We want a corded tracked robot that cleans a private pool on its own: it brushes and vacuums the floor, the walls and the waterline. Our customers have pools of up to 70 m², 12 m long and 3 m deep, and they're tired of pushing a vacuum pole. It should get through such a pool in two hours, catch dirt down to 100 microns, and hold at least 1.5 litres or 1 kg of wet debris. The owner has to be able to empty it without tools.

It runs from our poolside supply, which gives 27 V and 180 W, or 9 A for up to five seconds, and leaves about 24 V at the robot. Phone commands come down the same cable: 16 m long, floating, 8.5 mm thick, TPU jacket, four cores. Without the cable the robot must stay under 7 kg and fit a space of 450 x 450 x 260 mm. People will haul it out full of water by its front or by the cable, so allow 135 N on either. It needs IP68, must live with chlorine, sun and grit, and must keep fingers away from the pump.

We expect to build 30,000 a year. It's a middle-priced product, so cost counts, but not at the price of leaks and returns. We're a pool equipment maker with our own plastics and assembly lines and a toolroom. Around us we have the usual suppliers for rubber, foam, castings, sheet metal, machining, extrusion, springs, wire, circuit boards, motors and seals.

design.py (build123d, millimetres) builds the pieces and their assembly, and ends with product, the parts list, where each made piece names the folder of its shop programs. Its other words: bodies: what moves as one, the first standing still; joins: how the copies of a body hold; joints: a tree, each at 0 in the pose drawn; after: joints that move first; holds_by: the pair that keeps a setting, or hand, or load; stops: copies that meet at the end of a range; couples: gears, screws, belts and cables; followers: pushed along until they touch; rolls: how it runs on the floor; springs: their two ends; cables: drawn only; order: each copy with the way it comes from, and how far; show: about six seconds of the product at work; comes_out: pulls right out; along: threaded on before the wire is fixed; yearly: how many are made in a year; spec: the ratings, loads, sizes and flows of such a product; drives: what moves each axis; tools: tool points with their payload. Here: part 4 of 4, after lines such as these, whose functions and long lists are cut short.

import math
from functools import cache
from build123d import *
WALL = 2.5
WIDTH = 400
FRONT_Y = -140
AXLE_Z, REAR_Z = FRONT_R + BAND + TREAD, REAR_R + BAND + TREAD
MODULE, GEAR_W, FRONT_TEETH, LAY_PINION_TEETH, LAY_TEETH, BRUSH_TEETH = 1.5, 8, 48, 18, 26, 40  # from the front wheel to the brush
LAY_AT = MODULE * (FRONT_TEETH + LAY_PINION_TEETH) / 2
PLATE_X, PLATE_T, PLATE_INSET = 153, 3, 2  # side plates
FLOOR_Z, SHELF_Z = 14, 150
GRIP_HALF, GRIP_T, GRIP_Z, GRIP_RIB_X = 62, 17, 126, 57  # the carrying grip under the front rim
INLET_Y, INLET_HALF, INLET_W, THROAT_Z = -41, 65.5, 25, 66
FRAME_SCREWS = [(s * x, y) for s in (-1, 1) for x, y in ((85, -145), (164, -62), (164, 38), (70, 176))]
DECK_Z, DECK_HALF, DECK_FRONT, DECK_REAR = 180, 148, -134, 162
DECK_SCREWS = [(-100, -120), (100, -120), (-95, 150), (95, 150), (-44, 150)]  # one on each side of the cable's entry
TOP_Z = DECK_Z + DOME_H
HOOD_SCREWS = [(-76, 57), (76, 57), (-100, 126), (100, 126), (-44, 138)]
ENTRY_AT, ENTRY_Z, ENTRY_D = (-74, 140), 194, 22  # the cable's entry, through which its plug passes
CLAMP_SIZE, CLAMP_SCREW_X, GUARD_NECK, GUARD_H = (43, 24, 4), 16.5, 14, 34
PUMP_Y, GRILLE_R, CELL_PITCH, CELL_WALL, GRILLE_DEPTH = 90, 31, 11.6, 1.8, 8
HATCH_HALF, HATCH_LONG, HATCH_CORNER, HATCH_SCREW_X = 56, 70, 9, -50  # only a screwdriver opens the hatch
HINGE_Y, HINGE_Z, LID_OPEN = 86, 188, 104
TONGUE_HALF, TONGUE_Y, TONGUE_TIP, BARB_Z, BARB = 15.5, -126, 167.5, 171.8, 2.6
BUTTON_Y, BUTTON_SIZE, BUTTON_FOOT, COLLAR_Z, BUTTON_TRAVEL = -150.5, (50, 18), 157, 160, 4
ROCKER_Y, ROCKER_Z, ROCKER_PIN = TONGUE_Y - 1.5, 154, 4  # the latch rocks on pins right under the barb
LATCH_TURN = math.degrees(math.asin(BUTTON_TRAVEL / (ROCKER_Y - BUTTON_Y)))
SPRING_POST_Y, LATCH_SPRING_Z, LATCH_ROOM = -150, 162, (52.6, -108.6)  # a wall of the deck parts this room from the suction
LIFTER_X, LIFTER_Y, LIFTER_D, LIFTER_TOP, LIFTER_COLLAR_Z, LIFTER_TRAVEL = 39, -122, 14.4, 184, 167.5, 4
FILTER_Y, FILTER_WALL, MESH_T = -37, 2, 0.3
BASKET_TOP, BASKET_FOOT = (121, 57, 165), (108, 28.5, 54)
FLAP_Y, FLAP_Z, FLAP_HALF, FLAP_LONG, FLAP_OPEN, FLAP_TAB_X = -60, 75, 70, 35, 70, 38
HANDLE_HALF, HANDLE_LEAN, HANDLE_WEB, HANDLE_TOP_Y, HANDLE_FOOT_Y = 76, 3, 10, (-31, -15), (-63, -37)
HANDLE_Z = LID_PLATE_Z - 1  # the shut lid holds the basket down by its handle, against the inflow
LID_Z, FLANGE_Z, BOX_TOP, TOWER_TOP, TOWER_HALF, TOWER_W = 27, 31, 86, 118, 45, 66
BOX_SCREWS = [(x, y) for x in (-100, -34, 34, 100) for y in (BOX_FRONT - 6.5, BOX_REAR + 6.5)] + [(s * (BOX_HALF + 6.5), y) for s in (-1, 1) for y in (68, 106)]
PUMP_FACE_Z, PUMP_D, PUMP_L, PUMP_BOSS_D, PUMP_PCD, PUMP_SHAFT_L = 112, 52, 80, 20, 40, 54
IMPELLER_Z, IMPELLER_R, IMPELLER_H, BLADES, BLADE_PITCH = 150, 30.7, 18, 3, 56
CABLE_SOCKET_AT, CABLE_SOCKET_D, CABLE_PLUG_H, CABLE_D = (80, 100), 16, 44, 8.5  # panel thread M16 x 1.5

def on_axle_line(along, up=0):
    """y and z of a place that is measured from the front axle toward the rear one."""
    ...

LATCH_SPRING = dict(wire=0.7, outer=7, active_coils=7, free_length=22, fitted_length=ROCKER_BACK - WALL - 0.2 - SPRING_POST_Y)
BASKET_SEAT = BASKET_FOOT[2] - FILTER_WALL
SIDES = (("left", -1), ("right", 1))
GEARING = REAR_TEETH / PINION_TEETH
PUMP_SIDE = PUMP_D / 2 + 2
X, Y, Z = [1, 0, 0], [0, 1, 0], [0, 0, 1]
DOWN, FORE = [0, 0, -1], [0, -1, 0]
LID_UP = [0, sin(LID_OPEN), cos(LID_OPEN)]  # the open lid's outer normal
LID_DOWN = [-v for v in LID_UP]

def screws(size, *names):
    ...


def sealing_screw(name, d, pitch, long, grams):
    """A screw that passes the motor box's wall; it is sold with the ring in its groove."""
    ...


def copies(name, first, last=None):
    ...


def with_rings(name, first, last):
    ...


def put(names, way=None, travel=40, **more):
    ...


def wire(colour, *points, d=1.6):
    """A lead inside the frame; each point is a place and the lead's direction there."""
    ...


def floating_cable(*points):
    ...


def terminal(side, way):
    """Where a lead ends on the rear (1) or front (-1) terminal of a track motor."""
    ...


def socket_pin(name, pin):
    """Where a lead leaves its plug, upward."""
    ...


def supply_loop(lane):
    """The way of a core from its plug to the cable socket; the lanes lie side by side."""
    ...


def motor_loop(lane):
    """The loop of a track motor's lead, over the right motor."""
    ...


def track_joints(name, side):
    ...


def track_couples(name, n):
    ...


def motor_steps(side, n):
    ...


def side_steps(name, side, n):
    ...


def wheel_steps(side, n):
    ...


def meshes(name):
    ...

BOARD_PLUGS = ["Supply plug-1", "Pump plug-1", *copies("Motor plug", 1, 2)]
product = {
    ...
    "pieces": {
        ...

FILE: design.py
        "Pump plug": {"bought": "JST VH header and keyed plug, 3 ways, 10 A", "material": "pa6", "finish": "white plastic", "grams": 2.3},
        "Motor plug": {"bought": "JST VH header and keyed plug, 2 ways, 10 A", "material": "pa6", "finish": "white plastic", "grams": 1.6},
        "Desiccant": {"bought": "bag of silica gel, 20 g", "material": "paper", "finish": "#c9a878 paper", "grams": 20},
        **screws("TAPPING 4.2x13", "Side plate screw", "Stub screw", "Side cover screw", "Foot screw"), **screws("TAPPING 4.2x32", "Rear wheel screw"),
        **screws("TAPPING 3.5x16", "Box screw"),
        **screws("TAPPING 3.5x13", "Frame screw", "Pump cover screw", "Lid plate screw", "Holder screw", "Duct screw", "Clamp screw"),
        **screws("TAPPING 3.5x9.5", "Deck screw", "Hatch screw"), **screws("TAPPING 2.9x9.5", "Arm screw", "Board screw", "Handle screw"),
        # The machine screws come with a locking patch on the thread.
        **sealing_screw("Motor screw", 3, 0.5, 16, 1.2), **sealing_screw("Pump screw", 4, 0.7, 14, 2.3), **screws("ISO7045 M4x10", "Impeller screw"),
        "Hinge pin": {"bought": "slotted spring pin ISO 13337 4 x 30, light duty, stainless", "material": "stainless steel 304", "finish": "stainless steel", "grams": 1.3},
    },
    "bodies": {
        "frame": ["Chassis-1"],
        "lid": ["Lid-1", "Lid plate-1", "Lid float-1", *copies("Lid plate screw", 1, 2), *copies("Hinge arm", 1, 2), *copies("Hinge pin", 1, 2), *copies("Arm screw", 1, 4)],
        "button": ["Button-1"], "latch": ["Latch rocker-1"], "left lifter": ["Lifter-1"], "right lifter": ["Lifter-2"],
        "basket": ["Basket-1", "Handle-1", *copies("Handle screw", 1, 2), *meshes("Basket")], "flap": ["Inlet flap-1"],
        **{f"{name} {body}": members for n, (name, _) in enumerate(SIDES, 1) for body, members in (
            ("front wheel", [f"Front wheel-{n}"]), ("rear wheel", [f"Rear wheel-{n}"]), ("idler", [f"Idler-{n}"]),
            ("pinion", [f"Pinion-{n}", f"Gearbox shaft-{n}"]))},
        "lay gear": ["Lay gear-1"],
        "brush": ["Brush sleeve-1", "Brush tube-1", "Brush hub-1", "Brush hub-2", "Brush gear-1", "Brush pin-1"],
        "impeller": ["Impeller-1", "Impeller screw-1", "Pump shaft-1"],
    },
    "joins": [
        *[[f"{a}-{n}", f"{b}-{n}", "press"] for n in (1, 2) for a, b in (("Hinge pin", "Hinge arm"), ("Pinion bush", "Side cover"))],
        *[[piece, seat, "press"] for name, seat in (("Shaft seal", "Motor box-1"), ("Pump seal", "Pump plate-1")) for piece in copies(name, 1, 2)],
        *[[f"{name}-1", mesh, "overmould"] for name in ("Well", "Basket") for mesh in meshes(name)],
        *[[piece, "Chassis-1", "snap"] for piece in ("Drain flap-1", "Drain flap-2", "Scraper-1")], ["Inlet seal-1", "Well-1", "snap"],  # their rubber plugs are pulled through
        *[[piece, "Board-1", "solder"] for piece in BOARD_PLUGS],
        ["Brush sleeve-1", "Brush tube-1", "press"], ["Well-1", "Deck-1", "rests"],
    ],
    "joints": [
        *[joint for name, side in SIDES for joint in track_joints(name, side)],
        {"name": "lay shaft", "type": "hinge", "on": "frame", "moves": "lay gear", "at": [-PLATE_X, *on_axle_line(LAY_AT)], "axis": X},
        {"name": "brush", "type": "hinge", "on": "frame", "moves": "brush", "at": [0, FRONT_Y, AXLE_Z], "axis": X},
        {"name": "impeller", "type": "hinge", "on": "frame", "moves": "impeller", "at": [0, PUMP_Y, IMPELLER_Z], "axis": Z},
        {"name": "lid", "type": "hinge", "on": "frame", "moves": "lid", "at": [0, HINGE_Y, HINGE_Z], "axis": X, "range": [0, LID_OPEN], "after": {"button": BUTTON_TRAVEL}},
        {"name": "button", "type": "slide", "on": "frame", "moves": "button", "at": [0, BUTTON_Y, COLLAR_Z], "axis": DOWN, "range": [0, BUTTON_TRAVEL], "holds_by": ["Latch rocker-1", "Button-1"]},
        {"name": "latch", "type": "hinge", "on": "frame", "moves": "latch", "at": [0, ROCKER_Y, ROCKER_Z], "axis": X, "range": [0, LATCH_TURN]},
        *[{"name": f"{name} lifter", "type": "slide", "on": "frame", "moves": f"{name} lifter", "at": [side * LIFTER_X, LIFTER_Y, DECK_Z], "axis": DOWN, "range": [0, LIFTER_TRAVEL]} for name, side in SIDES],
        {"name": "basket", "type": "slide", "on": "frame", "moves": "basket", "at": [0, FILTER_Y, BASKET_SEAT], "axis": Z, "range": [0, 150], "comes_out": True},
        {"name": "flap", "type": "hinge", "on": "basket", "moves": "flap", "at": [0, FLAP_Y, FLAP_Z], "axis": X, "range": [0, FLAP_OPEN], "holds_by": "load"},
    ],
    "stops": [
        {"joint": "lid", "at": 0, "between": ["Hinge arm-1", "Pump cover-1"]}, {"joint": "lid", "at": LID_OPEN, "between": ["Lid-1", "Well-1"]},
        {"joint": "button", "at": 0, "between": ["Button-1", "Frame-1"]}, {"joint": "button", "at": BUTTON_TRAVEL, "between": ["Button-1", "Chassis-1"]},
        {"joint": "latch", "at": 0, "between": ["Latch rocker-1", "Chassis-1"]},
        *[{"joint": f"{name} lifter", "at": at, "between": [f"Lifter-{n}", stop]} for n, (name, _) in enumerate(SIDES, 1) for at, stop in ((0, "Deck-1"), (LIFTER_TRAVEL, "Chassis-1"))],
        *[{"joint": "flap", "at": at, "between": ["Inlet flap-1", "Basket-1"]} for at in (0, FLAP_OPEN)],
    ],
    "couples": [
        *[couple for n, (name, _) in enumerate(SIDES, 1) for couple in track_couples(name, n)],
        {"follows": "lay shaft", "drive": "left front axle", "ratio": -FRONT_TEETH / LAY_PINION_TEETH, "between": ["Lay gear-1", "Front wheel-1"]},
        {"follows": "brush", "drive": "lay shaft", "ratio": -LAY_TEETH / BRUSH_TEETH, "between": ["Brush gear-1", "Lay gear-1"]},
    ],
    "followers": [
        {"joint": "latch", "between": ["Latch rocker-1", "Button-1"], "toward": -1},
        *[{"joint": f"{name} lifter", "between": [f"Lifter-{n}", "Lid-1"], "toward": -1} for n, (name, _) in enumerate(SIDES, 1)],
    ],
    "springs": [
        {"copy": "Latch spring-1", "from": ["frame", [0, SPRING_POST_Y, LATCH_SPRING_Z]], "to": ["latch", [0, SPRING_POST_Y + LATCH_SPRING["fitted_length"], LATCH_SPRING_Z]]},
        *[{"copy": f"Lifter spring-{n}", "from": ["frame", [side * LIFTER_X, LIFTER_Y, SHELF_Z]], "to": [f"{name} lifter", [side * LIFTER_X, LIFTER_Y, LIFTER_TOP - WALL]]} for n, (name, side) in enumerate(SIDES, 1)],
    ],
    "rolls": {"along": FORE, "wheels": [[f"{name} track", f"Rear wheel-{n}"] for n, (name, _) in enumerate(SIDES, 1)]},  # these wheels drive the tracks, and the tracks lie on the floor
    "drives": [
        *[{"joint": f"{name} track", "by": [f"Gearbox-{n}", f"Gearbox shaft-{n}"], "rated": 2.2, "peak": 3.5, "speed": 110 * 6 / GEARING} for n, (name, _) in enumerate(SIDES, 1)],
        {"joint": "impeller", "by": ["Pump motor-1", "Pump shaft-1"], "rated": 0.22, "peak": 0.35, "speed": 2800 * 6},
    ],
    "tools": [{"on": "Basket-1", "at": [0, FILTER_Y, BASKET_FOOT[2] + 30], "payload_kg": 1}],
    # Rails: 24 V, 6.7 A at J1 and the fuse F1, from the poolside supply (27 V, 180 W, 9 A for five seconds, isolated; its stop button cuts this rail), less 3 V in two cores of 1 mm2;
    #        5 V, 0.5 A from the step-down converter U1; 3.3 V, 0.1 A from U2 for processor U3, gyroscope and tilt sensor U4 and line driver U7.
    # Left and right track motor: 1 A rated, limited to 1.5 A, which the gear teeth bear, from the H-bridges U5 and U6 by J2 and J3, two leads of 0.5 mm2 each.
    # Pump motor: 3.4 A rated, from the transistor Q1 by J4, two leads of 0.75 mm2; its shunt, read by the amplifier U9, tells a clogged filter and an inlet in air.
    #        By that shunt the processor chops Q1 at 5.4 A and stops a pump that stays there for a second; the motor has its own thermal cut-out.
    # Both tracks at their limit and the pump draw 6.5 A with the logic; with the pump at its peak, 8.5 A for that second.
    # Commands from the poolside unit's Bluetooth radio come as RS-485 on the cable's other two cores. There are no brakes or encoders.
    # The leads lie in loops, so that the box cover with the board can be lifted off before they are unplugged.
    # The floating cable lies slack between its anchor and its plug, which a hand reaches through the well's opening.
    "cables": [
        floating_cable((*CABLE_SOCKET_AT, BOX_TOP + CABLE_PLUG_H, 0, 0, 1), (56, 124, 162, -1, 0.7, 0), (10, 140, 140, -1, 0.1, -0.7), (-38, ENTRY_AT[1], 122, -1, 0, 0),
                       *[(*ENTRY_AT, z, 0, 0, 1) for z in (158, ENTRY_Z + GUARD_H)], (ENTRY_AT[0], ENTRY_AT[1] + 33, 261, 0, 1, 0), (ENTRY_AT[0], ENTRY_AT[1] + 68, 220, 0, 0.1, -1),
                       (ENTRY_AT[0], ENTRY_AT[1] + 78, 55, 0, 0.1, -1), (ENTRY_AT[0] + 50, ENTRY_AT[1] + 88, CABLE_D / 2, 1, 0, 0), (80, ENTRY_AT[1] + 88, CABLE_D / 2, 1, 0, 0)),
        *[wire(colour, socket_pin("supply", pin), *supply_loop(pin - 2.5), d=1.8) for pin, colour in enumerate(("red", "black", "yellow", "white"), 1)],
        wire("red", socket_pin("pump", 3), (62, 100, 63, 0.3, -1, 0), (52, 80, 65, -1, 0, 0.1), (37, 85, 67, -0.8, 0.6, -0.1), (PUMP_SIDE + 0.5, PUMP_Y + 2, PUMP_FACE_Z - PUMP_L + 17, 0, 0, -1), d=1.8),
        wire("black", socket_pin("pump", 1), (36, 119, 74, -1, 0.2, 0.1), (0, 120, 76, -1, 0, 0), (-27, 106, 70, -0.4, -1, -0.5), (-PUMP_SIDE - 0.5, PUMP_Y + 2, PUMP_FACE_Z - PUMP_L + 17, 0, 0, -1), d=1.8),
        wire("red", socket_pin("left", 1), *motor_loop(0), (12, 59, 76, -1, -0.3, 0), (-10, 55, 72, -1, 0, -0.5), terminal(-1, 1)),
        wire("black", socket_pin("left", 2), *motor_loop(1), (12, 50, 76, -1, -0.8, 0), (-10, 34, 72, -1, -0.4, -0.5), terminal(-1, -1)),
        wire("red", socket_pin("right", 1), *motor_loop(2), (22, 56, 66, -0.2, -0.2, -1), terminal(1, 1)),
        wire("black", socket_pin("right", 2), *motor_loop(3), (23, 46, 75, -0.3, -1, -0.2), terminal(1, -1)),
    ],
    "order": [
        put("Chassis-1"), put(["Drain flap-1", "Drain flap-2", "Scraper-1"], DOWN, 20),
        {"group": "motor unit", "steps": [
            put("Motor box-1"), put("Cable socket-1", Z), put("Socket nut-1", DOWN, 80),
            {"group": "pump motor", "steps": [put(["Pump motor-1", "Pump shaft-1"]), put("Pump plate-1", Z, 60), *[put(seal, Z, 60) for seal in copies("Pump seal", 1, 2)], put("Pump ring-1", Z, 60)]},
            put("@pump motor", DOWN, 150), put(with_rings("Pump screw", 1, 4), Z, 60),
            *motor_steps(-1, 1), *motor_steps(1, 2),
            {"group": "box cover", "steps": [put("Box cover-1"), {"group": "board", "steps": [put("Board-1"), put(BOARD_PLUGS, Z, 20)]}, put("@board", Z),
                                             put(copies("Board screw", 1, 4), Z), put(["Desiccant-1", "Gasket-1"], Z)]},
            put("@box cover", DOWN), put(copies("Box screw", 1, len(BOX_SCREWS)), DOWN, 25),
            put("Impeller-1", Z), put("Impeller screw-1", Z, 20), put("Duct-1", Z), put(copies("Duct screw", 1, 4), Z, 80)]},
        put("@motor unit", Z, 150), put(copies("Foot screw", 1, 4), Z, 140),
        put("Latch rocker-1", Z), put("Latch spring-1", Z), put("Button-1", Z), put(copies("Lifter spring", 1, 2), Z), put(copies("Lifter", 1, 2), Z),
        {"group": "top", "steps": [  # it is built upside down, so that the hinge pins lie in their forks
            put("Pump cover-1"),
            *[step for n in (1, 2) for step in ({"group": f"arm {n}", "steps": [put(f"Hinge arm-{n}"), put(f"Hinge pin-{n}", X)]},
                                                put(f"@arm {n}", path=[[0, 0, -2.4], [0, -2.1, -0.8], [0, -23, 0], [0, 0, -11], [0, -45, 0]]))],
            {"group": "deck", "steps": [put("Deck-1"), put(copies("Float", 1, 2), Z)]}, put("@deck", DOWN, 50), put(copies("Pump cover screw", 1, len(HOOD_SCREWS)), DOWN, 90),
            put("Frame-1", DOWN, 90), put(copies("Deck screw", 1, len(DECK_SCREWS)), DOWN, 80)]},
        put("@top", Z, 110), put(copies("Frame screw", 1, len(FRAME_SCREWS)), DOWN, 26),
        {"group": "cable anchor", "steps": [put("Bend guard-1"), put("Cable clamp-1", FORE)]}, put("@cable anchor", path=[[0, 0, 22], [0, 60, 0]]), put(copies("Clamp screw", 1, 2), Z),
        put("Cable plug-1", path=[[0, 0, 14], [0, -130, 0], [0, 0, 110]]),
        *side_steps("left", -1, 1),
        {"group": "brush", "steps": [put("Brush tube-1"), put("Brush sleeve-1", X, 230), put("Brush hub-1", [-1, 0, 0]), put("Brush hub-2", X)]}, put("@brush", path=[[22, 0, 0], [0, -110, 0]]),
        *side_steps("right", 1, 2),
        *wheel_steps(-1, 1), *wheel_steps(1, 2),
        put("Grille hatch-1", turn={"at": [HATCH_HALF, PUMP_Y, TOP_Z - 1.5], "axis": Y, "angle": 14}, path=[[-4, 0, 1], [0, 0, 30]]),
        put("Hatch screw-1", Z),
        {"group": "lid", "steps": [put("Lid-1"), put("Lid float-1", LID_DOWN), put("Lid plate-1", LID_DOWN), put(copies("Lid plate screw", 1, 2), LID_DOWN)]},
        put("@lid", path=[[3 * v for v in LID_UP], [0, 0, 60]]), put(copies("Arm screw", 1, 4), LID_DOWN),
        {"group": "well", "steps": [put(meshes("Well")), put("Well-1", DOWN, 150), put("Inlet seal-1", Z, 150)]}, put("@well", Z, 150),
        {"group": "basket", "steps": [put(meshes("Basket")), put("Basket-1", DOWN, 150), put("Inlet flap-1", Z, 100), put("Handle-1", Z, 130), put(copies("Handle screw", 1, 2), Z, 120)]},
        put("@basket", Z, 150),
    ],
    "show": [
        {"move": {"lid": LID_OPEN, "button": BUTTON_TRAVEL}, "seconds": 1.2}, {"move": {"button": 0}, "seconds": 0.2},
        {"move": {"roll": 400, "impeller": 2880, "flap": FLAP_OPEN}, "seconds": 2.2, "steady": True},
        {"move": {"roll": 0, "impeller": 5760}, "seconds": 2.2, "steady": True},
        {"move": {"button": BUTTON_TRAVEL, "flap": 0}, "seconds": 0.3}, {"move": {"lid": 0}, "seconds": 1.2}, {"move": {"button": 0, "basket": 130}, "seconds": 1},
    ],

    "spec": {"grams": 5750, "size": [WIDTH, None, None], "volts": 24, "watts": 180, "ip": 68,
             "work": [{"drive": "button", "by": "finger", "out": "latch", "travel": LATCH_TURN, "newtons": 3 * (BARB_Z - ROCKER_Z)}],
             "loads": [{"on": "Handle-1", "newtons": 30, "way": Z, "at": [0, sum(HANDLE_TOP_Y) / 2, HANDLE_Z]},  # full of water, the robot hangs on its grip or its cable with 135 N
                       {"on": "Chassis-1", "newtons": 135, "way": FORE, "at": [0, BUTTON_Y + GRIP_T / 2, GRIP_Z + 12]},
                       {"on": "Cable clamp-1", "newtons": 135, "way": Z, "at": [ENTRY_AT[0], ENTRY_AT[1] - GUARD_NECK / 2 - 2, ENTRY_Z]}],
             "flows": [{"of": "water", "bar": 0.07, "in": [0, INLET_Y, FLOOR_Z + 3], "out": [0, PUMP_Y, TOP_Z - 3], "open": {"flap": FLAP_OPEN}, "bore": 8}]},
}
